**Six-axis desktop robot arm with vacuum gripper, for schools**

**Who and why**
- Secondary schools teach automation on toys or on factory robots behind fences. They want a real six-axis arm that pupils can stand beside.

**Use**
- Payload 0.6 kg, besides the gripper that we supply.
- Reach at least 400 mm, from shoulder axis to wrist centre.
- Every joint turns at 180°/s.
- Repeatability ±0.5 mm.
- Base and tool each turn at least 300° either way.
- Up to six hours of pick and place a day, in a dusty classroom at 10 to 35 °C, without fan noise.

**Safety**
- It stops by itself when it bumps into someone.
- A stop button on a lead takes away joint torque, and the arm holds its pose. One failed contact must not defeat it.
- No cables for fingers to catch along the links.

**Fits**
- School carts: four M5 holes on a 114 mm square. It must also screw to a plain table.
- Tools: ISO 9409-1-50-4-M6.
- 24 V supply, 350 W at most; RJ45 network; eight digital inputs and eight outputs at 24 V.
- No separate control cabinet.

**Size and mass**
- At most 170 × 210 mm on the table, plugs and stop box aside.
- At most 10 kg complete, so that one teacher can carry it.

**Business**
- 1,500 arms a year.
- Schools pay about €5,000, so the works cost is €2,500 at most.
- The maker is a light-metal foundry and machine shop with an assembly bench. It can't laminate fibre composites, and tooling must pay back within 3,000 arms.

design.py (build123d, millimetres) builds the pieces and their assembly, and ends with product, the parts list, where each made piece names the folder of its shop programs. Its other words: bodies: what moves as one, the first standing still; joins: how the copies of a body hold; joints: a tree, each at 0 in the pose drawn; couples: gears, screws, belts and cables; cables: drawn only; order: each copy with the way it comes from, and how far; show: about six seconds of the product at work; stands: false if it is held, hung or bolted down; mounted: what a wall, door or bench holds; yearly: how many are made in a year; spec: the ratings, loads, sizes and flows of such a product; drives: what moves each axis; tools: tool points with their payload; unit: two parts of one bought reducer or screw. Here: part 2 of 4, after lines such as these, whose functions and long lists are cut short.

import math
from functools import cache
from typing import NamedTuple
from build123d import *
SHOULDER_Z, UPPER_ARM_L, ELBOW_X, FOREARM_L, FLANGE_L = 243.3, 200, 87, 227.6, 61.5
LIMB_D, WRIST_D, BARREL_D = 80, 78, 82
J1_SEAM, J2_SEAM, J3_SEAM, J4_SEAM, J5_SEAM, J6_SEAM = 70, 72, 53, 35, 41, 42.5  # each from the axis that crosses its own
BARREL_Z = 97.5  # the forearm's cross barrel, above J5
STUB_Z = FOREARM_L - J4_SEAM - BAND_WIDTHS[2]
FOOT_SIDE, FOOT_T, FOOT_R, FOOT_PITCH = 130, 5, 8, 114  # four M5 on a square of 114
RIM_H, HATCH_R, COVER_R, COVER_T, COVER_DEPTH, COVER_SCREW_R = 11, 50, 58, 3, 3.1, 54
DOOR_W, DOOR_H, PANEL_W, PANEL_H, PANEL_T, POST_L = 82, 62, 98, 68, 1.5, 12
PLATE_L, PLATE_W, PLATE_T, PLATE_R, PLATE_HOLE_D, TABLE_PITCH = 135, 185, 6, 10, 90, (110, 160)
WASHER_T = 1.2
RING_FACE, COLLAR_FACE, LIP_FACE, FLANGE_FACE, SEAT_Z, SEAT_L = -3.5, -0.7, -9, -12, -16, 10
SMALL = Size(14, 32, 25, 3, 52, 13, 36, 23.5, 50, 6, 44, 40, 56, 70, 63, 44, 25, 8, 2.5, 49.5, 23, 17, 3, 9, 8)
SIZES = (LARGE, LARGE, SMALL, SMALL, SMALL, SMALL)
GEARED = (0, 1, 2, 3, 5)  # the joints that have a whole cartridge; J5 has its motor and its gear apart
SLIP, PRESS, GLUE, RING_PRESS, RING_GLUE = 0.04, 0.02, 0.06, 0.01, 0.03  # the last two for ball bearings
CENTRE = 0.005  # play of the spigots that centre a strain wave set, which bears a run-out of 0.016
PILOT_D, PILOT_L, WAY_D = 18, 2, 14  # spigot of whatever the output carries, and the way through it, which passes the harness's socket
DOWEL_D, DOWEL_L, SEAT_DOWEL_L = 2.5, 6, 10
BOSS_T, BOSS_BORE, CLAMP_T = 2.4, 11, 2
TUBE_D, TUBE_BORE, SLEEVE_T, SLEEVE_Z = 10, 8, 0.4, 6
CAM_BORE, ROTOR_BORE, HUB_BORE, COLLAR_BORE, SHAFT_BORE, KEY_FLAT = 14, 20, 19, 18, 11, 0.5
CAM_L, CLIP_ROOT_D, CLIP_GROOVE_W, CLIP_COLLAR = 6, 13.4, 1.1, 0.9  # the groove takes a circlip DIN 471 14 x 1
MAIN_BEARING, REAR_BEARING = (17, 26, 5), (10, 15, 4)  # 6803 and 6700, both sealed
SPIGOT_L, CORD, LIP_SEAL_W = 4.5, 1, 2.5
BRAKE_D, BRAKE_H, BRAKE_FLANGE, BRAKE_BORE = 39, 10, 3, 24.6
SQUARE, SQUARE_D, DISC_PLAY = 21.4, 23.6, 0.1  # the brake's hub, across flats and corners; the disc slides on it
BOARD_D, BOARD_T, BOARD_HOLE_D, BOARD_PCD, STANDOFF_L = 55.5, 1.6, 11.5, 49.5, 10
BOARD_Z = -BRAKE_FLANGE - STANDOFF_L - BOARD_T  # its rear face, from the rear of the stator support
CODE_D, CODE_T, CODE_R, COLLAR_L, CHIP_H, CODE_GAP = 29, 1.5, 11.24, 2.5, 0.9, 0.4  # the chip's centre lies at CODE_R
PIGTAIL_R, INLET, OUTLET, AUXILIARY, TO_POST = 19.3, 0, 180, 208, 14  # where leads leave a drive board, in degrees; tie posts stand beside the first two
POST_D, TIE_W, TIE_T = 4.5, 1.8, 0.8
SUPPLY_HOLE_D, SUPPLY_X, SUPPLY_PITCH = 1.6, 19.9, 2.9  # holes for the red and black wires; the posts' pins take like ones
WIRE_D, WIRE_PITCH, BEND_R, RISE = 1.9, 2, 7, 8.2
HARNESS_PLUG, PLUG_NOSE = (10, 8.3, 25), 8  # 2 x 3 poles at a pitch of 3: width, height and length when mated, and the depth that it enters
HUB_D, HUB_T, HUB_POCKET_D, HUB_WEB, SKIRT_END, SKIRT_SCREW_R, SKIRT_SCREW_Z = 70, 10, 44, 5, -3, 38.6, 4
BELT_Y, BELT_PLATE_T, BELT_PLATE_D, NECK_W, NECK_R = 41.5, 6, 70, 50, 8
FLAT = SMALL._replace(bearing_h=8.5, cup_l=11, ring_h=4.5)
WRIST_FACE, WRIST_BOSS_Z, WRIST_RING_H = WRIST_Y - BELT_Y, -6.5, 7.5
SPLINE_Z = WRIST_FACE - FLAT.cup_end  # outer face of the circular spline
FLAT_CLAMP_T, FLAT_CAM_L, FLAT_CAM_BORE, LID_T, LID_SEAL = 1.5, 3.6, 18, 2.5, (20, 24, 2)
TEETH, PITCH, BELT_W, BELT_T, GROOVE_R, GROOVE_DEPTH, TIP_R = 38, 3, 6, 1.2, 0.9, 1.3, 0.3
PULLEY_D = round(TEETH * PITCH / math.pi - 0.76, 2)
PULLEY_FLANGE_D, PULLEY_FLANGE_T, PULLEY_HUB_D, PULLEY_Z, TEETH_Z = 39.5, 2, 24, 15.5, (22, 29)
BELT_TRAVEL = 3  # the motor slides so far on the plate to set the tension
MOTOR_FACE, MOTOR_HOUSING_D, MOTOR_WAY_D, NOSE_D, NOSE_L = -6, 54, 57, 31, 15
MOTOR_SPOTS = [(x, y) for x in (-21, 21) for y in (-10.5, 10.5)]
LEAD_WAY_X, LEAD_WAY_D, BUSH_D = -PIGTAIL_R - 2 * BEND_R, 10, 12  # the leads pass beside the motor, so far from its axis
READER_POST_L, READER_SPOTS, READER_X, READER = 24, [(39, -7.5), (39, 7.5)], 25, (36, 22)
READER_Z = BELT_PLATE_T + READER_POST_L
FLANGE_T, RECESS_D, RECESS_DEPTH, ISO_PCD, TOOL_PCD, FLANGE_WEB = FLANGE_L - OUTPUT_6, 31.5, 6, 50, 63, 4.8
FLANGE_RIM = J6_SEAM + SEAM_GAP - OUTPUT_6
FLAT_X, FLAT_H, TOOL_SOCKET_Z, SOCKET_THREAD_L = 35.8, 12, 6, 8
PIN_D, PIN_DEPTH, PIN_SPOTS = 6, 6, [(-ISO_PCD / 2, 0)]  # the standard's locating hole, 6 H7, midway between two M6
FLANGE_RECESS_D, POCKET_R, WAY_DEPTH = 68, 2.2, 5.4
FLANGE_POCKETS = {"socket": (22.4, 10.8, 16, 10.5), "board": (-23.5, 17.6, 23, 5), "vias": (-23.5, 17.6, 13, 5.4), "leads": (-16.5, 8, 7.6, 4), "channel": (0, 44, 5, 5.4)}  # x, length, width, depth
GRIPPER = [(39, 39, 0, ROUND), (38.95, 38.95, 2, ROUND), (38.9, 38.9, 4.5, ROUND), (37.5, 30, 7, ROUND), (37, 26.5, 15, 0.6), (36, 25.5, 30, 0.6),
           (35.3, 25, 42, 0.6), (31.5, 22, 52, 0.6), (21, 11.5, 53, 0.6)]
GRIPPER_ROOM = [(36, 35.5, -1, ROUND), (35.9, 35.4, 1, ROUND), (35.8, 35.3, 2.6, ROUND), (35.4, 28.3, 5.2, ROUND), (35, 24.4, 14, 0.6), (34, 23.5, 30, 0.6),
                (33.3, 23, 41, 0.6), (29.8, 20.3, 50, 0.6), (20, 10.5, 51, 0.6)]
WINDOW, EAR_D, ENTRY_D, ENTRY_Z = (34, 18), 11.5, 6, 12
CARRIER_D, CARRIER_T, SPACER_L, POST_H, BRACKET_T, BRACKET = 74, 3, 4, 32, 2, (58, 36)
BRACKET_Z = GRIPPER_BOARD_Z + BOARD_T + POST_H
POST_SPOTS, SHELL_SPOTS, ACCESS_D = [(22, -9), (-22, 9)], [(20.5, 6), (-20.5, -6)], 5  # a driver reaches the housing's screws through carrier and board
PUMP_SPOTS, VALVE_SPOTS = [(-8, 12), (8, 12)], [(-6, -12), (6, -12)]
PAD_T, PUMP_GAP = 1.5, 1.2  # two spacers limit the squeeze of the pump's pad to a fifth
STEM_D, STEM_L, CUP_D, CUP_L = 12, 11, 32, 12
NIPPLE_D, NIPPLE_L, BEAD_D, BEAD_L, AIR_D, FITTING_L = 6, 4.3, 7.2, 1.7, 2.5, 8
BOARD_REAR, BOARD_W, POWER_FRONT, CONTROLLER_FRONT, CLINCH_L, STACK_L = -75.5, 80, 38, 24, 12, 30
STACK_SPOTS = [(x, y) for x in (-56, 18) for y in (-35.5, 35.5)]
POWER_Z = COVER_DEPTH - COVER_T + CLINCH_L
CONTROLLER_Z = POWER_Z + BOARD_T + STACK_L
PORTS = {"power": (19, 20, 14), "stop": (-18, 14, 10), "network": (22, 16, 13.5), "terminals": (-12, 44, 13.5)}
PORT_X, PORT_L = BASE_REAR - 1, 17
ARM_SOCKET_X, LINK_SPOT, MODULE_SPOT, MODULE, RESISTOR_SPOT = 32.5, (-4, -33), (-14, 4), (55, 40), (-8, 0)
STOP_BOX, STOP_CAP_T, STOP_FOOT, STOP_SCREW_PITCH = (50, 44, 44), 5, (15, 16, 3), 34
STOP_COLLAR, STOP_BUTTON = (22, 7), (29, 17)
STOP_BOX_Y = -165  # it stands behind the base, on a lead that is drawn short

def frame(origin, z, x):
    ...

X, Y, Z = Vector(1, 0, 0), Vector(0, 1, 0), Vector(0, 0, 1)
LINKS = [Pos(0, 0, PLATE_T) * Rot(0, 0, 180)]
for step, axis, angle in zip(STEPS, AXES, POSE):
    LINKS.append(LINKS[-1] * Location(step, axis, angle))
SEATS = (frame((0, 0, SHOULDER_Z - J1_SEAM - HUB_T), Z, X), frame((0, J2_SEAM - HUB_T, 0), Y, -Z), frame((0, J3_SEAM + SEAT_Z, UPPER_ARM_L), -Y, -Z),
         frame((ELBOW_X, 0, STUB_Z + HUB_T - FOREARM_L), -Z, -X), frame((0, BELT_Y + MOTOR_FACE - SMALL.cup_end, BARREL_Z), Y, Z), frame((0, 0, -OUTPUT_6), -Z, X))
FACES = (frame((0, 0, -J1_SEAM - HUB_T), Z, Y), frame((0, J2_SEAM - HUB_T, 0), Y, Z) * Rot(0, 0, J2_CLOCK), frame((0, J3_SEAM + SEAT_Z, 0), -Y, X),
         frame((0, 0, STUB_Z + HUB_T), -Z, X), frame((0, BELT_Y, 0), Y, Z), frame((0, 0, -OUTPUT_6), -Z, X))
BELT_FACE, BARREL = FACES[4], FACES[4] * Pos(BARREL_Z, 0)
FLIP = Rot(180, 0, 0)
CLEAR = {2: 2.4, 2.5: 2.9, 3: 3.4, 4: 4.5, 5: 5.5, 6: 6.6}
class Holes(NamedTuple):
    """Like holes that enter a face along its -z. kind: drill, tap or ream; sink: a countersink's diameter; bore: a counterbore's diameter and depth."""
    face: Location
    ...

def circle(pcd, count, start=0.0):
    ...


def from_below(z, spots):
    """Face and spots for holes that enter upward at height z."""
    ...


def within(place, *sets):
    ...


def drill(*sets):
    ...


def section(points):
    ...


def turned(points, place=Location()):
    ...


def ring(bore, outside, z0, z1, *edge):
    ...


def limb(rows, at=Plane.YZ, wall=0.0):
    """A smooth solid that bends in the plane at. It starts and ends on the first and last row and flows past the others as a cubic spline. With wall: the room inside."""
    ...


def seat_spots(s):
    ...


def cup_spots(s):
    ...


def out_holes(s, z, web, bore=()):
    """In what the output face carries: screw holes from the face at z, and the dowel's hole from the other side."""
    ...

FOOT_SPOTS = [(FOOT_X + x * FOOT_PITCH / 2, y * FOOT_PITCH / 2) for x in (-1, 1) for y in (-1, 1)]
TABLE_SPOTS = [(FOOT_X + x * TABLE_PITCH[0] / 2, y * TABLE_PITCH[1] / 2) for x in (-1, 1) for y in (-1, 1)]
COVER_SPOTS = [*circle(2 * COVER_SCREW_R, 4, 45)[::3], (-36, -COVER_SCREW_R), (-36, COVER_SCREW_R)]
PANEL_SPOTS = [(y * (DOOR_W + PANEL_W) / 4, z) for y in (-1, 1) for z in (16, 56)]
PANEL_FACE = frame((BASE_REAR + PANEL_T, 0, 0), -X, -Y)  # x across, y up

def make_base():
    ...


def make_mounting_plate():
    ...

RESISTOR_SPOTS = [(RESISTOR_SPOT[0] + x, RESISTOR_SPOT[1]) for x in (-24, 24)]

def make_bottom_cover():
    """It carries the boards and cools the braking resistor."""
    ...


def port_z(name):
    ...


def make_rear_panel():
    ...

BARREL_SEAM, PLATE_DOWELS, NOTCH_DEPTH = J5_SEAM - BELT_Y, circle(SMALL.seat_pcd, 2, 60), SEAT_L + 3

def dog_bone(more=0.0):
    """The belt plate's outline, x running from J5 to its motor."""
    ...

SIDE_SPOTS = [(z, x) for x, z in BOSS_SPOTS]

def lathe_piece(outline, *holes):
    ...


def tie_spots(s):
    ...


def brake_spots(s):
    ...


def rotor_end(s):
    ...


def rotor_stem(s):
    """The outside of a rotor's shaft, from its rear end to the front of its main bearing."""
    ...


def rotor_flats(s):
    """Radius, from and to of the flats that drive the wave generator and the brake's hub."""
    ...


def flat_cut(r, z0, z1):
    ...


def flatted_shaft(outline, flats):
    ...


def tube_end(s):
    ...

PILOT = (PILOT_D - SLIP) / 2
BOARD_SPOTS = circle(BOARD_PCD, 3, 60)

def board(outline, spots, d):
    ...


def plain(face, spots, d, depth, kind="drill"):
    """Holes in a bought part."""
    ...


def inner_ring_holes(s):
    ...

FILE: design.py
def inner_ring(s):
    r, mid = s.out_d / 2, (RING_FACE - s.bearing_h) / 2
    return lathe_piece([(r, -s.bearing_h), (r, mid - 1.5), (r + 1.5, mid), (r, mid + 1.5), (r, 0, 0.3), (PILOT_D / 2, 0, 0.3), (PILOT_D / 2, -PILOT_L - 0.5),
                        (BOSS_BORE / 2, -PILOT_L - 0.5), (BOSS_BORE / 2, -s.bearing_h)], *inner_ring_holes(s))


def outer_ring(s):
    r, mid, collar = s.out_d / 2 + 0.05, (RING_FACE - s.bearing_h) / 2, s.tie_pcd / 2 - 3
    return lathe_piece([(s.bearing_d / 2, -s.bearing_h, 0.5), (s.bearing_d / 2, RING_FACE, 0.3), (collar, RING_FACE), (collar, COLLAR_FACE), (s.out_d / 2 + 2, COLLAR_FACE),
                        (s.out_d / 2 + 2, COLLAR_FACE - LIP_SEAL_W), (r, COLLAR_FACE - LIP_SEAL_W), (r, mid + 1.5), (r + 1.5, mid), (r, mid - 1.5), (r, -s.bearing_h)],
                       plain(Pos(0, 0, RING_FACE), tie_spots(s), CLEAR[3], s.bearing_h))


def lip_seal(s):
    r, low = s.out_d / 2, COLLAR_FACE - LIP_SEAL_W
    return lathe_piece([(r + 2, low), (r + 2, COLLAR_FACE), (r + 0.4, COLLAR_FACE), (r, low + 0.8), (r, low + 0.3), (r + 0.5, low + 0.3), (r + 0.9, COLLAR_FACE - 0.8), (r + 1.3, COLLAR_FACE - 0.8), (r + 1.3, low)])


def flexspline(s):
    r, boss, teeth = s.cup_d / 2, -s.bearing_h - BOSS_T, s.cup_end + s.ring_h
    return lathe_piece([(r + 0.3, s.cup_end), (r + 0.3, teeth), (r, teeth + 0.5), (r, -s.bearing_h - 1, 0.8), (s.boss_d / 2, -s.bearing_h - 1), (s.boss_d / 2, -s.bearing_h), (BOSS_BORE / 2, -s.bearing_h),
                        (BOSS_BORE / 2, boss, 0.3), (s.boss_d / 2, boss), (s.boss_d / 2, -s.bearing_h - 1.5), (r - 0.5, -s.bearing_h - 1.5, 0.5), (r - 0.5, s.cup_end)],
                       plain(Pos(0, 0, -s.bearing_h), cup_spots(s), CLEAR[s.cup_screw], BOSS_T))


def circular_spline(s):
    return lathe_piece(ring(s.cup_d + 0.7, s.ring_d, s.cup_end, s.cup_end + s.ring_h, 0.3), plain(Pos(0, 0, s.cup_end + s.ring_h), tie_spots(s), CLEAR[3], s.ring_h))


def wave_generator(s):
    c, top, r, hub = s.cup_end, s.cup_end + CAM_L, s.cup_d / 2 - 0.55, MAIN_BEARING[0] / 2 + 1.3
    return lathe_piece([(hub, c - 1), (hub, c + 0.2), (r - 4, c + 0.2), (r - 4, c + 1), (r - 1, c + 1), (r - 1, c + 0.2), (r, c + 0.2), (r, top, 0.3), (r - 1, top), (r - 1, top - 0.8),
                        (r - 4, top - 0.8), (r - 4, top), (CAM_BORE / 2, top), (CAM_BORE / 2, c - 1, 0.3)]) + flat_cut(CAM_BORE / 2 - KEY_FLAT + 0.01, c - 0.5, top)


def make_circlip():
    with BuildPart() as clip:
        revolve(section(ring(CLIP_ROOT_D - PRESS, 17.6, 0, 1)).rotate(Axis.Z, 25), Axis.Z, 310)
    return clip.part


def stator(s):
    top, low, r, bore = s.stator_z, s.stator_z - s.stack, s.stator_d / 2, s.rotor_d / 2 + 0.5
    return lathe_piece([(r - 3, low - s.turns, 1), (r - 3, low), (r, low), (r, top, 0.3), (r - 3, top), (r - 3, top + s.turns, 1), (bore + 0.5, top + s.turns, 1), (bore + 0.5, top),
                        (bore, top), (bore, low), (bore + 0.5, low), (bore + 0.5, low - s.turns, 1)])


def rotor(s):
    return lathe_piece(ring(ROTOR_BORE, s.rotor_d, s.stator_z - s.stack - 1, s.stator_z, 0.3))


def brake_holes(s):
    top = Pos(0, 0, s.rear)
    return [plain(top, brake_spots(s), CLEAR[2.5], BRAKE_FLANGE)] + [plain(top, BOARD_SPOTS, 2.5, BRAKE_FLANGE, "tap")] * (s.brake_pcd != BOARD_PCD)


def brake(s):
    """Its spigot centres it in the stator's seat. Springs push the armature, and with it the disc, against the flange."""
    e, r, bore, spigot, recess = s.rear, s.body_d / 2 - 0.25, BRAKE_BORE / 2, s.stator_d / 2, CODE_D / 2 + 0.5
    with BuildPart() as body:
        revolve(section([(BRAKE_D / 2, e - BRAKE_H), (BRAKE_D / 2, e - BRAKE_FLANGE), (r, e - BRAKE_FLANGE), (r, e), (spigot, e), (spigot, e + 1, 0.3), (spigot - 1.5, e + 1), (spigot - 1.5, e),
                         (bore, e), (bore, e - 2), (17, e - 2), (17, e - 3.4), (bore, e - 3.4), (bore, e - BRAKE_H + 1), (recess, e - BRAKE_H + 1), (recess, e - BRAKE_H)]), Axis.Z)
        with Locations((0, BRAKE_D / 2, e)):
            Box(8, 20, 2 * BRAKE_FLANGE + 1, align=(Align.CENTER, Align.MIN, Align.CENTER), mode=Mode.SUBTRACT)
        drill(*brake_holes(s))
    return body.part


def brake_square(play=0.0):
    with BuildSketch() as outline:
        Circle((SQUARE_D + play) / 2)
        Rectangle(SQUARE + play, SQUARE + play, rotation=45, mode=Mode.INTERSECT)
    return outline.sketch


def make_brake_hub():
    with BuildPart() as hub:
        extrude(Pos(0, 0, -5) * brake_square(), 4)
        revolve(section(ring(0, HUB_BORE, -5, -1)), Axis.Z, mode=Mode.SUBTRACT)
        add(flat_cut(HUB_BORE / 2 - KEY_FLAT + 0.01, -5, -1.5))
    return hub.part


def make_brake_disc():
    """It floats along the hub, so both its faces grip, and both run free on release."""
    with BuildPart() as disc:
        with BuildSketch(Plane.XY.offset(-3.3)):
            Circle(16.5)
            add(brake_square(DISC_PLAY), mode=Mode.SUBTRACT)
        extrude(amount=1.2)
    return disc.part


def make_motor_encoder_ring():
    """Its plate stops on the shaft's end, z = 0, and its tracks face the board."""
    r, bore = COLLAR_BORE / 2, REAR_BEARING[1] / 2 + 0.25
    return lathe_piece([(CODE_D / 2, -CODE_T), (CODE_D / 2, 0), (r + 1.5, 0), (r + 1.5, COLLAR_L), (r, COLLAR_L, 0.3), (r, 0), (bore, 0), (bore, -CODE_T)])


def make_output_encoder_ring():
    """It is bonded with a feeler gauge on its chip."""
    return lathe_piece(ring(TUBE_D, CODE_D, 0, CODE_T, 0.2))


def ball_rings(bore, outside, width):
    r, race = bore / 2, bore / 2 + 0.325 * (outside - bore) / 2
    return (lathe_piece([(r, 0, 0.3), (race, 0), (race, width), (r, width, 0.3)]),
            lathe_piece([(race + 0.05, 0), (outside / 2, 0, 0.3), (outside / 2, width, 0.3), (race + 0.05, width)]))


def sleeve(s, top=SLEEVE_Z):
    """It lines the hollow shaft, and the way through what the output carries."""
    return lathe_piece(ring(TUBE_BORE - 2 * SLEEVE_T, TUBE_BORE - GLUE, tube_end(s) - 0.4, top))


def o_ring(bore, cord):
    """As it lies in a bore, squeezed by a fifth."""
    return Solid.make_torus(bore / 2 - 0.4 * cord, cord / 2)


def make_tie_post():
    pin = SUPPLY_HOLE_D / 2 - 0.05
    return lathe_piece([(0, -BOARD_T), (pin, -BOARD_T), (pin, 0), (POST_D / 2, 0), (POST_D / 2, TIE_W + 0.4), (POST_D / 2 + 0.4, TIE_W + 0.4), (POST_D / 2 + 0.4, TIE_W + 1), (0, TIE_W + 1)])


def make_cable_tie():
    """It binds a lead, at x, to its post, so that no pull or twist reaches the solder."""
    reach = 2 * PIGTAIL_R * math.sin(math.radians(TO_POST / 2))
    with BuildPart() as tie:
        with BuildSketch(Plane.XY.offset(0.2)), Locations((reach / 2, 0)):
            SlotCenterToCenter(reach, POST_D + 2 * TIE_T)
            SlotCenterToCenter(reach, POST_D, mode=Mode.SUBTRACT)
        extrude(amount=TIE_W)
    return tie.part


def plug_nose(grip=0.0):
    return Box(HARNESS_PLUG[0] - 2 + grip, HARNESS_PLUG[1] - 2, PLUG_NOSE, mode=Mode.PRIVATE)


def harness_socket(length):
    """z runs from the socket to the plug, and is 0 in the middle of the pair."""
    with BuildPart() as socket:
        add(Pos(0, 0, PLUG_NOSE / 2 - length) * block(*HARNESS_PLUG[:2], length))
        add(plug_nose(), mode=Mode.SUBTRACT)
    return socket.part


def make_inlet_connector():
    width, height, length = HARNESS_PLUG
    with BuildPart() as plug:
        add(Pos(0, 0, PLUG_NOSE / 2) * block(width, height, (length - PLUG_NOSE) / 2))
        add(plug_nose(PRESS))
        with BuildSketch(Plane.YZ):
            Polygon(*[(height / 2 + y, z) for y, z in ((0, 5), (0, 7), (1.2, 7), (1.2, 11), (2.4, 11), (2.4, 0), (1.2, 0), (1.2, 5))], align=None)
        extrude(amount=1.7, both=True)
    return plug.part


def block(length, width, height):
    """A plug in its socket, or a like small part, standing on z = 0."""
    with BuildPart() as body:
        with BuildSketch():
            RectangleRounded(length, width, 0.4)
        extrude(amount=height)
    return body.part


# ---- Fasteners
HEADS = {2: (3.8, 1.5), 2.5: (4.5, 2), 3: (5.5, 2.5), 4: (7, 3), 5: (8.5, 4), 6: (10, 5)}  # diameter, key


@cache
def screw(d, length, kind="cap"):
    r, (head, key) = d / 2, HEADS.get(d, (1.9 * d, 0.6 * d))
    top, key = {"cap": (d, key), "sunk": (0, key * 0.82), "button": (0.55 * d, key * 0.8), "pan": (0.83 * d, key)}[kind]
    crown = {"cap": [(head / 2, 0), (head / 2, top, d / 10)], "sunk": [(r, -0.62 * d), (1.12 * d, 0)], "pan": [(head / 2, 0), (head / 2, top, d / 3)],
             "button": [(0.95 * d, 0), (0.95 * d, 0.25), (0.8 * d, 0.33 * d), (0.5 * d, top)]}[kind]
    with BuildPart() as body:
        revolve(section([(0, -length), (r, -length, 0.12 * d), *[(r, 0)] * (kind != "sunk"), *crown, (0, top)]), Axis.Z)
        with BuildSketch(Plane.XY.offset(top)):
            RegularPolygon(key / 2, 6, major_radius=False)
        extrude(amount=-0.45 * d, mode=Mode.SUBTRACT)
    return body.part


def standoff(d, length, stud, depth):
    """Hexagonal, from z = 0 up, with its stud below."""
    with BuildPart() as body:
        with BuildSketch():
            RegularPolygon(d / 2 + 1, 6, major_radius=False)
        extrude(amount=length)
        revolve(section(ring(0, d, -stud, 0)), Axis.Z)
        drill(plain(Pos(0, 0, length), [(0, 0)], d, depth))
    return body.part


def make_nut():
    with BuildPart() as nut:
        with BuildSketch():
            RegularPolygon(2.75, 6, major_radius=False)
            Circle(1.5, mode=Mode.SUBTRACT)
        extrude(amount=2.4)
    return nut.part


def dowel(length, d=DOWEL_D):
    return lathe_piece([(0, 0), (d / 2, 0, d / 10), (d / 2, length, d / 10), (0, length)])


def set_screw(d, length):
    with BuildPart() as body:
        revolve(section([(0, -length), (d / 2, -length, 0.12 * d), (d / 2, 0), (0, 0)]), Axis.Z)
        with BuildSketch():
            RegularPolygon(d / 4, 6, major_radius=False)
        extrude(amount=-0.5 * d, mode=Mode.SUBTRACT)
    return body.part


# ---- J5: plate, motor, belt and gear. All
PLATE_FACE, GEAR_DOWEL = Pos(0, 0, BELT_PLATE_T), circle(SMALL.seat_pcd, 1)
BELT_PLATE_HOLES = {"outer": [Holes(PLATE_FACE, seat_spots(SMALL), 3, BELT_PLATE_T, "tap", True), Holes(PLATE_FACE, GEAR_DOWEL, DOWEL_D + 0.03, 4, "ream"),
                              Holes(PLATE_FACE, READER_SPOTS, 2.5, 4, "tap"), *within(Pos(BARREL_Z, 0), Holes(PLATE_FACE, seat_spots(SMALL), CLEAR[3], BELT_PLATE_T, through=True),
                              Holes(PLATE_FACE, PLATE_DOWELS, DOWEL_D - PRESS, BELT_PLATE_T, "ream", True), Holes(PLATE_FACE, [(LEAD_WAY_X, 0)], BUSH_D, BELT_PLATE_T, through=True))],
                    "inner": [Holes(*from_below(0, SIDE_SPOTS), CLEAR[3], BELT_PLATE_T, through=True, sink=6.8)]}


def make_belt_plate():
    """It is dowelled to the forearm and bored for the wrist's bearing, so the axis of J5 never moves. Only the motor slides, guided by its nose."""
    with BuildPart() as plate:
        with BuildSketch():
            add(dog_bone())
            Circle(SMALL.bearing_d / 2, mode=Mode.SUBTRACT)
            with Locations((BARREL_Z, 0)):
                SlotCenterToCenter(BELT_TRAVEL, NOSE_D, mode=Mode.SUBTRACT)
                with Locations(*MOTOR_SPOTS):
                    SlotCenterToCenter(BELT_TRAVEL, CLEAR[3], mode=Mode.SUBTRACT)
        extrude(amount=BELT_PLATE_T)
        drill(*sum(BELT_PLATE_HOLES.values(), []))
    return plate.part


def make_plate_bush():
    r, top = (BUSH_D - GLUE) / 2, BELT_PLATE_T
    return lathe_piece([(r, 0, 0.3), (r, top), (r + 1, top), (r + 1, top + 1), (LEAD_WAY_D / 2, top + 1, 0.4), (LEAD_WAY_D / 2, 0, 0.3)])


NOSE_SEAT = (MAIN_BEARING[1] - RING_PRESS) / 2
MOTOR_HOUSING = [(MOTOR_HOUSING_D / 2, MOTOR_FACE - SPIGOT_L, 0.3), (MOTOR_HOUSING_D / 2, 0, 0.3), ((NOSE_D - SLIP) / 2, 0), ((NOSE_D - SLIP) / 2, NOSE_L, 0.4),
                 (NOSE_SEAT, NOSE_L, 0.3), (NOSE_SEAT, NOSE_L - MAIN_BEARING[2]), (NOSE_SEAT - 1.2, NOSE_L - MAIN_BEARING[2]), (NOSE_SEAT - 1.2, MOTOR_FACE),
                 (SMALL.ring_d / 2, MOTOR_FACE), (SMALL.ring_d / 2, MOTOR_FACE - SPIGOT_L, 0.5)]
MOTOR_HOUSING_HOLES = [Holes(Pos(), MOTOR_SPOTS, 3, -MOTOR_FACE, "tap", True), Holes(Pos(), tie_spots(SMALL)[::2], CLEAR[3], -MOTOR_FACE, through=True, sink=7)]
MOTOR_ORIGIN = MOTOR_FACE - SMALL.cup_end  # z of the motor's own frame, which is a cartridge's
SHAFT_SHOULDER, SHAFT_END, MOTOR_SHAFT_BORE = PULLEY_Z - MOTOR_ORIGIN, TEETH_Z[1] - 0.5 - MOTOR_ORIGIN, 10
MOTOR_SHAFT = [*rotor_stem(SMALL)[:-1], ((MAIN_BEARING[0] + RING_PRESS) / 2, SMALL.cup_end - 1), ((MAIN_BEARING[0] - RING_GLUE) / 2, SMALL.cup_end), ((MAIN_BEARING[0] - RING_GLUE) / 2, SHAFT_SHOULDER, 0.3),
               ((CAM_BORE - RING_GLUE) / 2, SHAFT_SHOULDER), ((CAM_BORE - RING_GLUE) / 2, SHAFT_END, 0.3), (MOTOR_SHAFT_BORE / 2, SHAFT_END, 0.2), (MOTOR_SHAFT_BORE / 2, rotor_end(SMALL))]
MOTOR_SHAFT_FLATS = [(CAM_BORE / 2 - KEY_FLAT, SHAFT_SHOULDER + 0.3, SHAFT_END), rotor_flats(SMALL)[1]]


def make_motor_housing():
    return lathe_piece(MOTOR_HOUSING, *MOTOR_HOUSING_HOLES)


def make_motor_shaft():
    return flatted_shaft(MOTOR_SHAFT, MOTOR_SHAFT_FLATS)


GROOVE_X = PULLEY_D / 2 - GROOVE_DEPTH + GROOVE_R


@cache
def grooves():
    """What the belt's teeth take out of a pulley's rim, with the tips between them rounded."""
    with BuildSketch() as toothed:
        Circle(PULLEY_D / 2)
        with PolarLocations(GROOVE_X + 1, TEETH):
            SlotCenterToCenter(2, 2 * GROOVE_R, mode=Mode.SUBTRACT)
        fillet([v for v in toothed.vertices() if math.hypot(v.X, v.Y) > PULLEY_D / 2 - 0.01], TIP_R)
    with BuildSketch(Plane.XY.offset(TEETH_Z[0])) as scrap:
        Circle(PULLEY_D / 2 + 1)
        add(toothed.sketch, mode=Mode.SUBTRACT)
    return scrap.sketch


PULLEY_OUTLINE = [(PULLEY_HUB_D / 2, PULLEY_Z, 0.3), (PULLEY_HUB_D / 2, TEETH_Z[0] - 1), (PULLEY_FLANGE_D / 2, TEETH_Z[0] - 1), (PULLEY_FLANGE_D / 2, TEETH_Z[0]), (PULLEY_D / 2, TEETH_Z[0]),
                  (PULLEY_D / 2, TEETH_Z[1]), (CAM_BORE / 2, TEETH_Z[1], 0.3), (CAM_BORE / 2, PULLEY_Z, 0.3)]
RIM_SPOTS, SET_SCREW, PULLEY_H = circle(SMALL.out_pcd, 3, 60), frame((PULLEY_HUB_D / 2, 0, (PULLEY_Z + TEETH_Z[0] - 1) / 2), X, Y), TEETH_Z[1] + PULLEY_FLANGE_T
PULLEY_HOLES = [Holes(Pos(0, 0, TEETH_Z[1]), RIM_SPOTS, 3, 5, "tap"), Holes(SET_SCREW, [(0, 0)], 3, (PULLEY_HUB_D - CAM_BORE) / 2 + 0.2, "tap", True)]
PULLEY_FLANGE_HOLES = Holes(Pos(0, 0, PULLEY_H), RIM_SPOTS, CLEAR[3], PULLEY_FLANGE_T, through=True, sink=6.8)


def make_pulley():
    """On the motor, where a set screw holds it on the shaft's flat."""
    with BuildPart() as pulley:
        revolve(section(PULLEY_OUTLINE), Axis.Z)
        extrude(grooves(), TEETH_Z[1] - TEETH_Z[0], Z, mode=Mode.SUBTRACT)
        drill(*PULLEY_HOLES)
    return pulley.part


def pulley_flange_blank():
    with BuildSketch() as blank:
        Circle(PULLEY_FLANGE_D / 2)
        Circle(CAM_BORE / 2, mode=Mode.SUBTRACT)
    return blank.sketch


def make_pulley_flange():
    """It is unscrewed to change the belt."""
    with BuildPart() as flange:
        extrude(Pos(0, 0, TEETH_Z[1]) * pulley_flange_blank(), PULLEY_FLANGE_T)
        drill(PULLEY_FLANGE_HOLES)
    return flange.part


def make_belt():
    """Its teeth, which lie in the pulleys' grooves, aren't drawn"""
    with BuildPart() as belt:
        with BuildSketch(Plane.XY.offset((sum(TEETH_Z) - BELT_W) / 2)), Locations((BARREL_Z / 2, 0)):
            SlotCenterToCenter(BARREL_Z, PULLEY_D + 2 * BELT_T)
            SlotCenterToCenter(BARREL_Z, PULLEY_D, mode=Mode.SUBTRACT)
        extrude(amount=BELT_W)
    return belt.part


# The wrist pulley carries the wave generator, and runs in two ball bearings on the wrist shaft; the encoder ring lies in its face
CAM_GLUE = 0.02  # play of the wave generator, which is bonded, so that it doesn't close the bearing in the thin hub
CAM_Z, WRIST_SHAFT_END = SPLINE_Z - FLAT_CAM_L, READER_Z - CHIP_H - CODE_GAP
RECESS_Z, PULLEY_SEAT = WRIST_SHAFT_END - CODE_T - 0.6, (REAR_BEARING[1] - RING_PRESS) / 2
PULLEY_BEARINGS = (CAM_Z, RECESS_Z - REAR_BEARING[2])
WRIST_PULLEY = [((FLAT_CAM_BORE - CAM_GLUE) / 2, CAM_Z, 0.3), ((FLAT_CAM_BORE - CAM_GLUE) / 2, SPLINE_Z), (LID_SEAL[0] / 2, SPLINE_Z, 0.3), (LID_SEAL[0] / 2, TEETH_Z[0]), (PULLEY_D / 2, TEETH_Z[0]),
                (PULLEY_D / 2, TEETH_Z[1]), (CODE_D / 2 + 0.5, TEETH_Z[1]), (CODE_D / 2 + 0.5, RECESS_Z), (PULLEY_SEAT, RECESS_Z, 0.3), (PULLEY_SEAT, PULLEY_BEARINGS[1]),
                (PULLEY_SEAT - 0.9, PULLEY_BEARINGS[1]), (PULLEY_SEAT - 0.9, CAM_Z + REAR_BEARING[2]), (PULLEY_SEAT, CAM_Z + REAR_BEARING[2]), (PULLEY_SEAT, CAM_Z, 0.3)]
WRIST_PULLEY_FLAT = (FLAT_CAM_BORE / 2 - KEY_FLAT, CAM_Z, SPLINE_Z - 0.3)


def make_wrist_pulley():
    with BuildPart() as pulley:
        revolve(section(WRIST_PULLEY), Axis.Z)
        extrude(grooves(), TEETH_Z[1] - TEETH_Z[0], Z, mode=Mode.SUBTRACT)
        add(flat_cut(*WRIST_PULLEY_FLAT), mode=Mode.SUBTRACT)
    return pulley.part


CLAMP_Z = WRIST_FACE + FLAT.bearing_h + BOSS_T
WRIST_SHAFT = [((BOSS_BORE - CENTRE) / 2, WRIST_FACE - 3, 0.3), ((BOSS_BORE - CENTRE) / 2, CLAMP_Z), (FLAT.boss_d / 2, CLAMP_Z, 0.2), (FLAT.boss_d / 2, CLAMP_Z + FLAT_CLAMP_T, 0.2),
               (BOSS_BORE / 2, CLAMP_Z + FLAT_CLAMP_T), (BOSS_BORE / 2, CAM_Z), ((TUBE_D + RING_PRESS) / 2, CAM_Z), ((TUBE_D + RING_PRESS) / 2, RECESS_Z), ((TUBE_D - RING_GLUE) / 2, RECESS_Z + 0.4),
               ((TUBE_D - RING_GLUE) / 2, WRIST_SHAFT_END, 0.2), (TUBE_BORE / 2, WRIST_SHAFT_END, 0.4), (TUBE_BORE / 2, WRIST_FACE - 3, 0.4)]
WRIST_SHAFT_HOLES = Holes(Pos(0, 0, CLAMP_Z + FLAT_CLAMP_T), cup_spots(FLAT), CLEAR[3] - 0.2, FLAT_CLAMP_T, through=True)


def make_wrist_shaft():
    """Its nose centres cup, bearing and wrist, and nine screws clamp all four."""
    return lathe_piece(WRIST_SHAFT, WRIST_SHAFT_HOLES)


GEAR_FLANGE_Z, SPLINE_SEAT_Z, LID_RIM_Z, LID_Z = BELT_PLATE_T + FLANGE_FACE - SEAT_Z, SPLINE_Z - FLAT.ring_h, SPLINE_Z - 1.2, SPLINE_Z + LID_T
WRIST_GEAR_HOUSING = [(FLAT.flange_d / 2, BELT_PLATE_T, 0.3), (FLAT.flange_d / 2, GEAR_FLANGE_Z, 0.3), (FLAT.body_d / 2, GEAR_FLANGE_Z), (FLAT.body_d / 2, LID_RIM_Z - 0.3, 0.3),
                      (FLAT.ring_d / 2, LID_RIM_Z - 0.3, 0.4), (FLAT.ring_d / 2, SPLINE_SEAT_Z), (FLAT.cup_room_d / 2, SPLINE_SEAT_Z, 0.3), (FLAT.cup_room_d / 2, WRIST_RING_H, 0.3),
                      (FLAT.bearing_d / 2, WRIST_RING_H), (FLAT.bearing_d / 2, BELT_PLATE_T, 0.3)]
WRIST_GEAR_HOUSING_HOLES = [Holes(Pos(0, 0, SPLINE_SEAT_Z), tie_spots(FLAT), CLEAR[3] - 0.2, SPLINE_SEAT_Z - WRIST_RING_H, through=True),
                            Holes(Pos(0, 0, GEAR_FLANGE_Z), seat_spots(FLAT), CLEAR[3], GEAR_FLANGE_Z - BELT_PLATE_T, through=True),
                            Holes(Pos(0, 0, GEAR_FLANGE_Z), GEAR_DOWEL, DOWEL_D - PRESS, GEAR_FLANGE_Z - BELT_PLATE_T, "ream", True)]
WRIST_GEAR_COVER = [(FLAT.body_d / 2, LID_RIM_Z, 0.3), (FLAT.body_d / 2, LID_Z, 0.3), (LID_SEAL[1] / 2, LID_Z, 0.3), (LID_SEAL[1] / 2, SPLINE_Z + 0.4), (FLAT.cup_d / 2 + 1, SPLINE_Z + 0.4),
                    (FLAT.cup_d / 2 + 1, SPLINE_Z), ((FLAT.ring_d + SLIP) / 2, SPLINE_Z), ((FLAT.ring_d + SLIP) / 2, LID_RIM_Z, 0.3)]
WRIST_GEAR_COVER_HOLES = Holes(Pos(0, 0, LID_Z), tie_spots(FLAT), CLEAR[3], LID_T, through=True, sink=6.8)


def make_wrist_gear_housing():
    return lathe_piece(WRIST_GEAR_HOUSING, *WRIST_GEAR_HOUSING_HOLES)


def make_wrist_gear_cover():
    """It is set on the circular spline with liquid gasket, and keeps the grease from the belt."""
    return lathe_piece(WRIST_GEAR_COVER, WRIST_GEAR_COVER_HOLES)


def make_cover_seal():
    r, outside, low = LID_SEAL[0] / 2, LID_SEAL[1] / 2, LID_Z - LID_SEAL[2]
    return lathe_piece([(outside, low), (outside, LID_Z), (r + 0.4, LID_Z), (r, low + 0.8), (r, low + 0.3), (r + 0.5, low + 0.3), (r + 0.9, LID_Z - 0.8), (r + 1.3, LID_Z - 0.8), (r + 1.3, low)])


def make_flat_wave_generator():
    r, low = FLAT.cup_d / 2 - 0.55, SPLINE_SEAT_Z
    return lathe_piece([(r, low, 0.3), (r, SPLINE_Z), (FLAT_CAM_BORE / 2, SPLINE_Z, 0.3), (FLAT_CAM_BORE / 2, CAM_Z), (r - 4, CAM_Z), (r - 4, low)]) + flat_cut(WRIST_PULLEY_FLAT[0] + 0.01, CAM_Z, SPLINE_Z - 0.5)


WRIST_RING_HOLES = plain(Pos(0, 0, WRIST_RING_H), tie_spots(FLAT), 3, WRIST_RING_H, "tap")


def wrist_rings():
    """The outer ring holds the same lip seal as the other small bearings, on the side toward the wrist."""
    r, mid, top = FLAT.out_d / 2, (LIP_SEAL_W + WRIST_RING_H) / 2, Pos(0, 0, WRIST_FACE + FLAT.bearing_h)
    race = lambda r: [(r, mid - 1.5), (r + 1.5, mid), (r, mid + 1.5)]
    return (lathe_piece([(r, WRIST_FACE), *race(r), (r, top.position.Z), (BOSS_BORE / 2, top.position.Z), (BOSS_BORE / 2, WRIST_FACE)],
                        plain(top, cup_spots(FLAT), CLEAR[3], FLAT.bearing_h), plain(top, circle(FLAT.out_pcd, 1, 60), DOWEL_D - PRESS, FLAT.bearing_h)),
            lathe_piece([(FLAT.bearing_d / 2, 0, 0.5), (FLAT.bearing_d / 2, WRIST_RING_H, 0.3), (r + 0.05, WRIST_RING_H), *race(r + 0.05)[::-1],
                         (r + 0.05, LIP_SEAL_W), (r + 2, LIP_SEAL_W), (r + 2, 0)], WRIST_RING_HOLES))


def make_encoder_board():
    """It holds the chip that reads the wrist's own angle, beyond belt and gear."""
    with BuildSketch() as outline, Locations((READER_X, 0)):
        RectangleRounded(*READER, 3)
    return board(outline.sketch, READER_SPOTS, 2.7)

# ---- Tool flange
FLANGE_OUTLINE = [(WRIST_D / 2, FLANGE_RIM, 0.4), (WRIST_D / 2, FLANGE_T, 0.5), (RECESS_D / 2, FLANGE_T, 0.4), (RECESS_D / 2, FLANGE_T - RECESS_DEPTH), (0, FLANGE_T - RECESS_DEPTH),
                  (0, -PILOT_L), (PILOT, -PILOT_L, 0.3), (PILOT, 0), (FLANGE_RECESS_D / 2, 0), (FLANGE_RECESS_D / 2, FLANGE_RIM, 0.4)]
PORT_BOARD, PORT_BOARD_X, PORT_FLOOR = (14.6, 22), -24.5, FLANGE_POCKETS["board"][3]
TOOL_SPOTS, PORT_SPOTS = circle(TOOL_PCD, 2, 90), [(PORT_BOARD_X, y) for y in (-8.3, 8.3)]
TOOL_SOCKET = frame((FLAT_X, 0, TOOL_SOCKET_Z), X, Y)
RECESS_FLOOR = FLANGE_T - RECESS_DEPTH
FLANGE_HOLES = {"face": [Holes(Pos(0, 0, FLANGE_T), [*circle(ISO_PCD, 4, 45), *TOOL_SPOTS], 6, 10, "tap"), Holes(Pos(0, 0, FLANGE_T), PIN_SPOTS, PIN_D + 0.01, PIN_DEPTH, "ream"),
                         out_holes(SMALL, RECESS_FLOOR, RECESS_FLOOR, (6, RECESS_FLOOR - FLANGE_WEB))[0]],
                "back": [out_holes(SMALL, 0, 0, (6, 0))[1], Holes(*from_below(PORT_FLOOR, PORT_SPOTS), 2, 4.2, "tap")],
                "side": [Holes(TOOL_SOCKET, [(0, 0)], 8, SOCKET_THREAD_L, "tap", True, pitch=1)]}


def make_tool_flange():
    with BuildPart() as flange:
        revolve(section(FLANGE_OUTLINE), Axis.Z)
        for x, length, width, depth in FLANGE_POCKETS.values():
            with BuildSketch(Plane.XY.offset(depth)), Locations((x, 0)):
                RectangleRounded(length, width, POCKET_R)
            extrude(amount=-depth - PILOT_L, mode=Mode.SUBTRACT)
        with Locations(TOOL_SOCKET):
            Box(WRIST_D, FLAT_H, 5, align=(Align.CENTER, Align.CENTER, Align.MIN), mode=Mode.SUBTRACT)
        drill(plain(*from_below(-PILOT_L, [(0, 0)]), WAY_D, PILOT_L + WAY_DEPTH - 0.1), *sum(FLANGE_HOLES.values(), []))
    return flange.part


def make_port_board():
    with BuildSketch() as outline:
        RectangleRounded(*PORT_BOARD, 2)
    return board(outline.sketch, [(0, y) for x, y in PORT_SPOTS], 2.2)


def make_tool_socket():
    with BuildPart() as socket:
        with BuildSketch():
            RegularPolygon(5, 6, major_radius=False)
        extrude(amount=3)
        revolve(section(ring(0, 8, -SOCKET_THREAD_L, 10)), Axis.Z)
    return socket.part


PLUG_L, BOOT_L = 27, 11


def make_tool_plug():
    """The moulded elbow of a right-angle M8 plug. While it points to the forearm, the controller holds J5 within 100 degrees."""
    with BuildPart() as plug:
        revolve(section([(0, 15), (4.2, 15), (4.2, PLUG_L + 4.5, 1.5), (0, PLUG_L + 4.5)]), Axis.Z)
        add(turned([(0, 0), (3.8, 0), (3.6, 6), (2.8, BOOT_L), (0, BOOT_L)], frame((0, 0, PLUG_L), -X, Y)))
    return plug.part


def make_plug_nut():
    return lathe_piece([(4, 3.5), (5, 3.5, 0.4), (5, 11.5, 0.4), (3.8, 11.5), (3.8, 15), (0, 15), (0, 10), (4, 10)])


# ---- Vacuum gripper
def bell(rows):
    return limb([(-a, z, a, z, b, full) for a, b, z, full in rows], Plane.XZ)


SHELL_BOSS_Z, SHELL_BOSS_D, SHELL_SCREW = BRACKET_Z + BRACKET_T, 4.8, 2.2
ENTRY = frame((GRIPPER[4][0] + 0.6, 0, ENTRY_Z), X, Y)
ENTRY_HOLES = [Holes(ENTRY, [(0, 0)], ENTRY_D, 5, through=True)]


def gripper_room():
    """With the seat of the carrier, two screw bosses, and a wall behind each ear."""
    with BuildPart() as room:
        add(bell(GRIPPER_ROOM))
        revolve(section([(0, -1), (CARRIER_D / 2 + 0.2, -1), (CARRIER_D / 2 + 0.1, CARRIER_T), (0, CARRIER_T)]), Axis.Z)
        with Locations(*[(*spot, SHELL_BOSS_Z) for spot in SHELL_SPOTS]):
            add(turned([(0.9, 0), (SHELL_BOSS_D / 2, 0), (SHELL_BOSS_D / 2 + 0.2, 10), (0, 10), (0, 6.3), (0.85, 6.3)]), mode=Mode.SUBTRACT)
        with Locations(*[(*spot, CARRIER_T) for spot in TOOL_SPOTS]):
            Cone(EAR_D / 2 + 1.5, EAR_D / 2 + 1.9, 35, align=(Align.CENTER, Align.CENTER, Align.MIN), mode=Mode.SUBTRACT)
    return room.part


def gripper_windows():
    with BuildPart() as windows:
        with BuildSketch(Plane.XY.offset(SHELL_BOSS_Z + 5)):
            Ellipse(WINDOW[0] / 2, WINDOW[1] / 2)
        extrude(amount=8)
        with Locations(*[(*spot, CARRIER_T - 1) for spot in TOOL_SPOTS]):
            Cone(EAR_D / 2 - 0.3, EAR_D / 2 + 0.2, 30, align=(Align.CENTER, Align.CENTER, Align.MIN))
    return windows.part


def make_gripper_housing():
    with BuildPart() as housing:
        add(bell(GRIPPER))
        add(gripper_room(), mode=Mode.SUBTRACT)
        add(gripper_windows(), mode=Mode.SUBTRACT)
        drill(*ENTRY_HOLES)
    return housing.part


CARRIER_OUTLINE = [(RECESS_D / 2 - SLIP / 2, -2, 0.4), (RECESS_D / 2 - SLIP / 2, 0), (CARRIER_D / 2, 0, 0.3), (CARRIER_D / 2, CARRIER_T, 0.4), (12, CARRIER_T), (12, -2)]
CARRIER_HOLES = [Holes(*from_below(0, TOOL_SPOTS), CLEAR[6], CARRIER_T, through=True), Holes(*from_below(0, POST_SPOTS), CLEAR[3], CARRIER_T, through=True, sink=7),
                 Holes(*from_below(0, SHELL_SPOTS), ACCESS_D, CARRIER_T, through=True), Holes(*from_below(0, PIN_SPOTS), PIN_D - PRESS, CARRIER_T, "ream", True)]


def make_gripper_carrier():
    return lathe_piece(CARRIER_OUTLINE, *CARRIER_HOLES)


def bracket_blank():
    with BuildSketch() as blank:
        SlotOverall(*BRACKET)
        Circle(CLEAR[5] / 2 - 0.1, mode=Mode.SUBTRACT)
        with Locations(*PUMP_SPOTS, *VALVE_SPOTS):
            Circle(CLEAR[2.5] / 2, mode=Mode.SUBTRACT)
        with Locations(*POST_SPOTS):
            Circle(CLEAR[3] / 2, mode=Mode.SUBTRACT)
        with Locations(*SHELL_SPOTS):
            Circle(SHELL_SCREW / 2 + 0.2, mode=Mode.SUBTRACT)
    return blank.sketch


def make_gripper_bracket():
    with BuildPart() as bracket:
        extrude(bracket_blank(), BRACKET_T)
    return bracket.part


BEAD_Z = STEM_L + NIPPLE_L  # the cup hangs on this bead
STEM_OUTLINE = [(STEM_D / 2, 0, 0.3), (STEM_D / 2, STEM_L, 0.5), (NIPPLE_D / 2, STEM_L), (NIPPLE_D / 2, BEAD_Z), (BEAD_D / 2, BEAD_Z), (BEAD_D / 2, BEAD_Z + 0.4),
                (NIPPLE_D / 2 - 0.4, BEAD_Z + BEAD_L), (AIR_D / 2, BEAD_Z + BEAD_L), (AIR_D / 2, 0)]
STEM_HOLES = [Holes(*from_below(0, [(0, 0)]), 5, FITTING_L - BRACKET_T + 1.3, "tap")]


def make_cup_stem():
    return lathe_piece(STEM_OUTLINE, *STEM_HOLES)


def make_suction_cup():
    r = CUP_D / 2
    return lathe_piece([(NIPPLE_D / 2 - 0.15, 0), (STEM_D / 2, 0), (STEM_D / 2 + 1, 2), (r - 2, 4), (r - 2, 5), (r - 7, 7.5), (r, CUP_L - 0.6), (r, CUP_L), (r - 1, CUP_L), (r - 8.8, 7.5),
                        (r - 3.6, 4.6), (STEM_D / 2, 3.6), (NIPPLE_D / 2 + 1, NIPPLE_L), (NIPPLE_D / 2 - 0.15, NIPPLE_L)])


BARB_D, BARB_BORE = 2.4, 1.5  # for hose 2 x 3
BARB_L, FITTING_H, PORT_H, PUMP, VALVE = 9, 6, 17, (32, 13, 21), (18, 11, 20)


def make_cross_fitting():
    """M5 into the stem, with barbs to pump, valve and sensor; z = 0 is its shoulder."""
    with BuildPart() as fitting:
        with BuildSketch():
            RegularPolygon(4, 6, major_radius=False)
        extrude(amount=-FITTING_H - 2)
        revolve(section([(0, -FITTING_H - 7), (BARB_D / 2, -FITTING_H - 7), (BARB_D / 2, 0), (2.5, 0), (2.5, FITTING_L), (0, FITTING_L)]), Axis.Z)
        with Locations((0, 0, -FITTING_H + 1)):
            Cylinder(BARB_D / 2, 2 * BARB_L, rotation=(0, 90, 0))
            Cylinder(BARB_BORE / 2, 2 * BARB_L, rotation=(0, 90, 0), mode=Mode.SUBTRACT)
        Cylinder(BARB_BORE / 2 + 0.05, 30, mode=Mode.SUBTRACT)
    return fitting.part


def foot_holes(spots):
    return plain(Pos(), [(x, 0) for x, y in spots], 2.5, 7, "tap")


def make_pump():
    """Head and motor; z = 0 is the face that it is screwed down by."""
    length, width, height = PUMP
    with BuildPart() as pump:
        with Locations((0, 0, -3)):
            Box(length - 8, width, 6)
        with Locations((length / 2 - 6, 0, -height / 2)):
            Box(12, width, height)
        with Locations((-6, 0, -height / 2 - 1)):
            Cylinder(width / 2 - 0.3, length - 12, rotation=(0, 90, 0))
        drill(foot_holes(PUMP_SPOTS))
    return pump.part


def make_valve():
    with BuildPart() as valve:
        add(Pos(0, 0, -VALVE[2]) * block(*VALVE))
        drill(foot_holes(VALVE_SPOTS))
    return valve.part


PAD, PAD_R, PAD_HOLE_D = (PUMP[0] - 6, PUMP[1]), 2, 4.8


def make_pump_pad():
    with BuildPart() as pad:
        with BuildSketch():
            RectangleRounded(*PAD, PAD_R)
            with Locations(*[(x, 0) for x, y in PUMP_SPOTS]):
                Circle(PAD_HOLE_D / 2, mode=Mode.SUBTRACT)
        extrude(amount=PAD_T)
    return pad.part


def make_grommet():
    return lathe_piece([(2, -4.2), (ENTRY_D / 2 + 0.5, -4.2), (ENTRY_D / 2 + 0.5, -3.3), (ENTRY_D / 2, -3.3), (ENTRY_D / 2, 0.2), (ENTRY_D / 2 + 0.8, 0.2), (2.6, 3), (2, 3)])


GRIPPER_BOARD = (56, 34)


def make_gripper_board():
    with BuildSketch() as outline:
        RectangleRounded(*GRIPPER_BOARD, 9)
        with Locations(*SHELL_SPOTS):
            Circle(ACCESS_D / 2, mode=Mode.SUBTRACT)
    return board(outline.sketch, POST_SPOTS, 3.2)


# ---- Controller. All
def base_board_outline(front):
    nose = [(front - 14, -BOARD_W / 2), (front, 14 - BOARD_W / 2)] if front > CONTROLLER_FRONT else [(front, -BOARD_W / 2)]
    side = [(BOARD_REAR, -BOARD_W / 2), *nose]
    return side + [(x, -y) for x, y in side[::-1]]


def make_power_board():
    return board(Face(Wire.make_polygon(base_board_outline(POWER_FRONT))), STACK_SPOTS, 3.2)


def make_controller_board():
    return board(Face(Wire.make_polygon(base_board_outline(CONTROLLER_FRONT))), STACK_SPOTS, 3.2)


PLUG_IN, PLUG_OUT = 8, 16


def panel_socket(name):
    """Its mouth faces -x from x = -PANEL_T; z = 0 is the board."""
    y, width, height = PORTS[name]
    with BuildPart() as socket:
        with Locations((-PANEL_T, 0, 0)):
            Box(PORT_L + PANEL_T, width, height, align=(Align.MIN, Align.CENTER, Align.MIN))
        with BuildSketch(Plane.YZ.offset(-PANEL_T)), Locations((0, height / 2)):
            if name == "terminals":
                with GridLocations(3.5, 6, 12, 2):
                    Rectangle(2.4, 3)
            else:
                Rectangle(width - 4, height - 4)
        extrude(amount=PLUG_IN, mode=Mode.SUBTRACT)
    return socket.part


def panel_plug(name):
    y, width, height = PORTS[name]
    with BuildPart() as plug:
        with BuildSketch(Plane.YZ.offset(PLUG_IN - PANEL_T)), Locations((0, height / 2)):
            Rectangle(width - 4 + PRESS, height - 4)
        extrude(amount=-PLUG_IN - PLUG_OUT + 6)
        with BuildSketch(Plane.YZ.offset(6 - PANEL_T - PLUG_OUT)), Locations((0, height / 2)):
            Circle(min(height / 2 - 2.2, 3.5))
        extrude(amount=-6, taper=5)
    return plug.part


RESISTOR = (40, 20, 4)


def make_braking_resistor():
    with BuildPart() as resistor:
        add(block(*RESISTOR))
        Box(RESISTOR[0] + 16, 12, 1.5, align=(Align.CENTER, Align.CENTER, Align.MIN))
        drill(plain(Pos(0, 0, 1.5), [(x - RESISTOR_SPOT[0], 0) for x, y in RESISTOR_SPOTS], CLEAR[3], 1.5))
    return resistor.part


# ---- The stop button's box, bought whole
STOP_AXIS = STOP_FOOT[2] + STOP_BOX[2] / 2


def make_stop_box():
    length, width, height = STOP_BOX
    with BuildPart() as tube:
        with BuildSketch(Plane.YZ), Locations((0, STOP_AXIS)):
            RectangleRounded(width, height, 5)
            RectangleRounded(width - 3, height - 3, 3.5, mode=Mode.SUBTRACT)
        extrude(amount=length / 2, both=True)
    return tube.part


def make_stop_box_cap():
    """With its two feet, a knock-out for the cable, and a sunk seat in each corner."""
    length, width, height = STOP_BOX
    face = Plane.YZ.offset(length / 2 + STOP_CAP_T)
    with BuildPart() as cap:
        with BuildSketch(face), Locations((0, STOP_AXIS - STOP_FOOT[2] / 2)):
            RectangleRounded(width, height + STOP_FOOT[2], 5)
        extrude(amount=-STOP_CAP_T)
        with BuildSketch(), Locations((length / 2, 0)), GridLocations(0, width - STOP_FOOT[1], 1, 2):
            RectangleRounded(STOP_CAP_T + STOP_FOOT[0], STOP_FOOT[1], 3, align=(Align.MIN, Align.CENTER))
            with Locations((STOP_CAP_T + STOP_FOOT[0] / 2, 0)):
                Circle(CLEAR[4] / 2, mode=Mode.SUBTRACT)
        extrude(amount=STOP_FOOT[2])
        with BuildSketch(face), Locations((0, STOP_AXIS)):
            Circle(6)
            Circle(5.3, mode=Mode.SUBTRACT)
            with GridLocations(STOP_SCREW_PITCH, STOP_SCREW_PITCH, 2, 2):
                Circle(3.8)
        extrude(amount=-2, mode=Mode.SUBTRACT)
    return cap.part


def make_stop_box_screw():
    """Its head only"""
    with BuildPart() as head:
        revolve(section([(0, 0), (2.8, 0), (2.8, 2, 0.8), (0, 2)]), Axis.Z)
        with BuildSketch(Plane.XY.offset(2)):
            Rectangle(3, 0.7)
            Rectangle(0.7, 3)
        extrude(amount=-1.2, mode=Mode.SUBTRACT)
    return head.part


def make_stop_button():
    r, height = STOP_BUTTON[0] / 2, STOP_BUTTON[1]
    with BuildPart() as button:
        with BuildSketch(Plane.XZ):
            with BuildLine():
                Polyline((0, height), (0, 0), (r - 2.5, 0), (r - 2, height - 9), (r, height - 8), (r, height - 3))
                TangentArc((0, height), (r, height - 3), tangent=(1, 0))
            make_face()
        revolve(axis=Axis.Z)
    return button.part


# ---- Places in the product
DRIVES = [link * at for link, at in zip(LINKS, SEATS)]
OUTPUTS = [link * at for link, at in zip(LINKS[1:], FACES)]
BELT_STAGE, MOTOR_STAGE, WRIST_OUTPUT, FLAT_SET = LINKS[4] * BELT_FACE, LINKS[4] * BARREL, OUTPUTS[4], Pos(0, 0, WRIST_FACE) * FLIP
BASE, FLANGE = LINKS[0], OUTPUTS[5]
TOOL = FLANGE * Pos(0, 0, FLANGE_T)
BOARDS = [at * Pos(0, 0, s.rear + BOARD_Z) for at, s in zip(DRIVES, SIZES)]
PORT_BOARD_AT = FLANGE * Pos(PORT_BOARD_X, 0, PORT_FLOOR) * FLIP
STOP_CABLE_R = 11
STOP_AT = BASE * Pos(PORT_X - PANEL_T - PLUG_OUT - STOP_CABLE_R, STOP_BOX_Y, -PLATE_T) * Rot(0, 0, 90)
STOP_ENDS = (STOP_AT, STOP_AT * Rot(0, 0, 180))
HUBS, MOTORS = (0, 1, 3), range(6)
# Plugs in their board sockets, along the lead, across and high: 6 poles at a pitch of 1; 6 and 2 poles at 1.25; 2 poles at 3; a stacking header of 2 x 6
SIGNAL_SOCKET, GRIPPER_INLET, LOAD_SOCKET, RESISTOR_SOCKET, LINK_SOCKET = (6.3, 8, 3), (7.2, 10.8, 4.3), (7.2, 5.8, 4.3), (17, 9.7, 5), (15.3, 5.1, STACK_L / 2)
PORT_SOCKETS, READER_SOCKET_X, GRIPPER_INLET_X, LOAD_SPOTS = [(6.1, -4.1), (6.1, 4.1)], 30, 12, [(10, 12), (-12, -12)]
SENSOR, SENSOR_X, RESISTOR_SOCKET_SPOT, MODULE_H, ARM_SOCKET_H = (7, 7, 6), -13, (24, -20), 5, 10
# The plug of each drive, in its link: that of J1 goes into the power board, and the others hang in the harness, in a foam wrap
COIL_R, COIL_Z, PLUG_X = 22, {1: -58, 4: 132.5}, 21
PLUGS = (frame((ARM_SOCKET_X, 0, POWER_Z + BOARD_T + ARM_SOCKET_H - PLUG_NOSE / 2), Z, -Y), frame((PLUG_X, 0, COIL_Z[1]), -Y, X), frame((0, J3_SEAM + SEAT_Z - SMALL.rear - BOARD_Z + RISE, 150), Z, -X),
         frame((34, 0, STUB_Z + HUB_T - FOREARM_L - SMALL.rear - BOARD_Z + RISE), X, Y), frame((PLUG_X, 0, COIL_Z[4]), -Y, -X), frame((PLUG_X, 30.5, 6), Z, -Y))


def sized(size, places, build, z=lambda s: 0, joints=GEARED):
    """The copies of one size's piece, one in each cartridge of that size."""
    piece = build(size) if callable(build) else build
    return [places[k] * Pos(0, 0, z(size)) * piece for k in joints if SIZES[k] is size]


def shared(places, piece, z, joints=GEARED):
    return [places[k] * Pos(0, 0, z(SIZES[k])) * piece for k in joints]


def geared(places, size=None):
    return [places[k] for k in GEARED if size in (None, SIZES[k])]


def at_spots(places, spots, z, piece, turn=Location()):
    return [at * Pos(x, y, z) * turn * piece for at in places for x, y in spots]


def post_place(k, post, lead):
    """On the rear of drive board k: the post beside one lead, with x toward the lead that is tied to it."""
    at, to = (Vector(circle(2 * PIGTAIL_R, 1, angle)[0]) for angle in (post + TO_POST, lead))
    return BOARDS[k] * frame(at, -Z, to - at)


TIES = [post_place(k, post, AUXILIARY if (k, post) == (5, OUTLET) else post) for k in MOTORS for post in (INLET, OUTLET)]


def port_place(name):
    return BASE * Pos(PORT_X, PORTS[name][0], port_z(name))


if __name__ == "__main__":
    main_inner, main_outer = ball_rings(*MAIN_BEARING)
    rear_inner, rear_outer = ball_rings(*REAR_BEARING)
    wrist_inner, wrist_outer = wrist_rings()
    pin, output_ring, signal_plug, inlet, outlet = dowel(DOWEL_L), make_output_encoder_ring(), block(*SIGNAL_SOCKET), make_inlet_connector(), harness_socket((HARNESS_PLUG[2] + PLUG_NOSE) / 2)
    main_z = lambda s: s.cup_end - 1 - MAIN_BEARING[2]
    assembly = Compound(children=[
        Rot(0, 0, 180) * make_mounting_plate(),  # Mounting plate-1
        *at_spots([BASE], TABLE_SPOTS, 0, screw(5, PLATE_T)),  # Table screw
        BASE * make_base(),  # Base-1
        *at_spots([BASE], FOOT_SPOTS, FOOT_T, lathe_piece(ring(5.1, 9.2, 0, WASHER_T))),  # Lock washer
        *at_spots([BASE], FOOT_SPOTS, FOOT_T + WASHER_T, screw(5, 12)),  # Foot screw
        BASE * Pos(0, 0, COVER_DEPTH - COVER_T) * make_bottom_cover(),  # Bottom cover-1
        *at_spots([BASE], COVER_SPOTS, COVER_DEPTH - COVER_T + 0.04, screw(3, 8, "sunk"), FLIP),  # Cover screw
        *at_spots([BASE], STACK_SPOTS, COVER_DEPTH - COVER_T, lathe_piece(ring(3, 4.2, 0, CLINCH_L))),  # Clinch standoff
        BASE * Pos(*RESISTOR_SPOT, COVER_DEPTH) * make_braking_resistor(),  # Braking resistor-1
        *at_spots([BASE], RESISTOR_SPOTS, COVER_DEPTH + 1.5, lathe_piece(ring(3.2, 7, 0, 0.5))),  # Resistor washer
        *at_spots([BASE], RESISTOR_SPOTS, COVER_DEPTH + 2, screw(3, 5)),  # Resistor screw
        BASE * Pos(0, 0, POWER_Z) * make_power_board(),  # Power board-1
        *at_spots([BASE], STACK_SPOTS, POWER_Z + BOARD_T, standoff(3, STACK_L, 6, 7)),  # Stack standoff
        BASE * Pos(0, 0, CONTROLLER_Z) * make_controller_board(),  # Controller board-1
        *at_spots([BASE], STACK_SPOTS, CONTROLLER_Z + BOARD_T, screw(3, 6)),  # Stack screw
        BASE * Pos(*MODULE_SPOT, CONTROLLER_Z + BOARD_T) * block(*MODULE, MODULE_H),  # Computer module-1
        port_place("power") * panel_socket("power"),  # Power socket-1
        port_place("stop") * panel_socket("stop"),  # Stop socket-1
        port_place("network") * panel_socket("network"),  # Network socket-1
        port_place("terminals") * panel_socket("terminals"),  # Terminal block-1
        port_place("power") * panel_plug("power"),  # Power plug-1
        port_place("stop") * panel_plug("stop"),  # Stop plug-1
        port_place("network") * panel_plug("network"),  # Network plug-1
        BASE * PLUGS[0] * harness_socket(ARM_SOCKET_H),  # Arm connector-1
        BASE * Pos(*RESISTOR_SOCKET_SPOT, POWER_Z) * FLIP * block(*RESISTOR_SOCKET),  # Resistor connector-1
        *[BASE * Pos(*LINK_SPOT) * at * block(*LINK_SOCKET) for at in (Pos(0, 0, POWER_Z + BOARD_T), Pos(0, 0, CONTROLLER_Z) * FLIP)],  # Link connector
        BASE * PANEL_FACE * make_rear_panel(),  # Rear panel-1
        *at_spots([BASE * PANEL_FACE], PANEL_SPOTS, PANEL_T, screw(3, 6, "button")),  # Panel screw
        STOP_AT * make_stop_box(),  # Stop box-1
        *at_spots(STOP_ENDS, [(0, 0)], 0, make_stop_box_cap()),  # Stop box cap
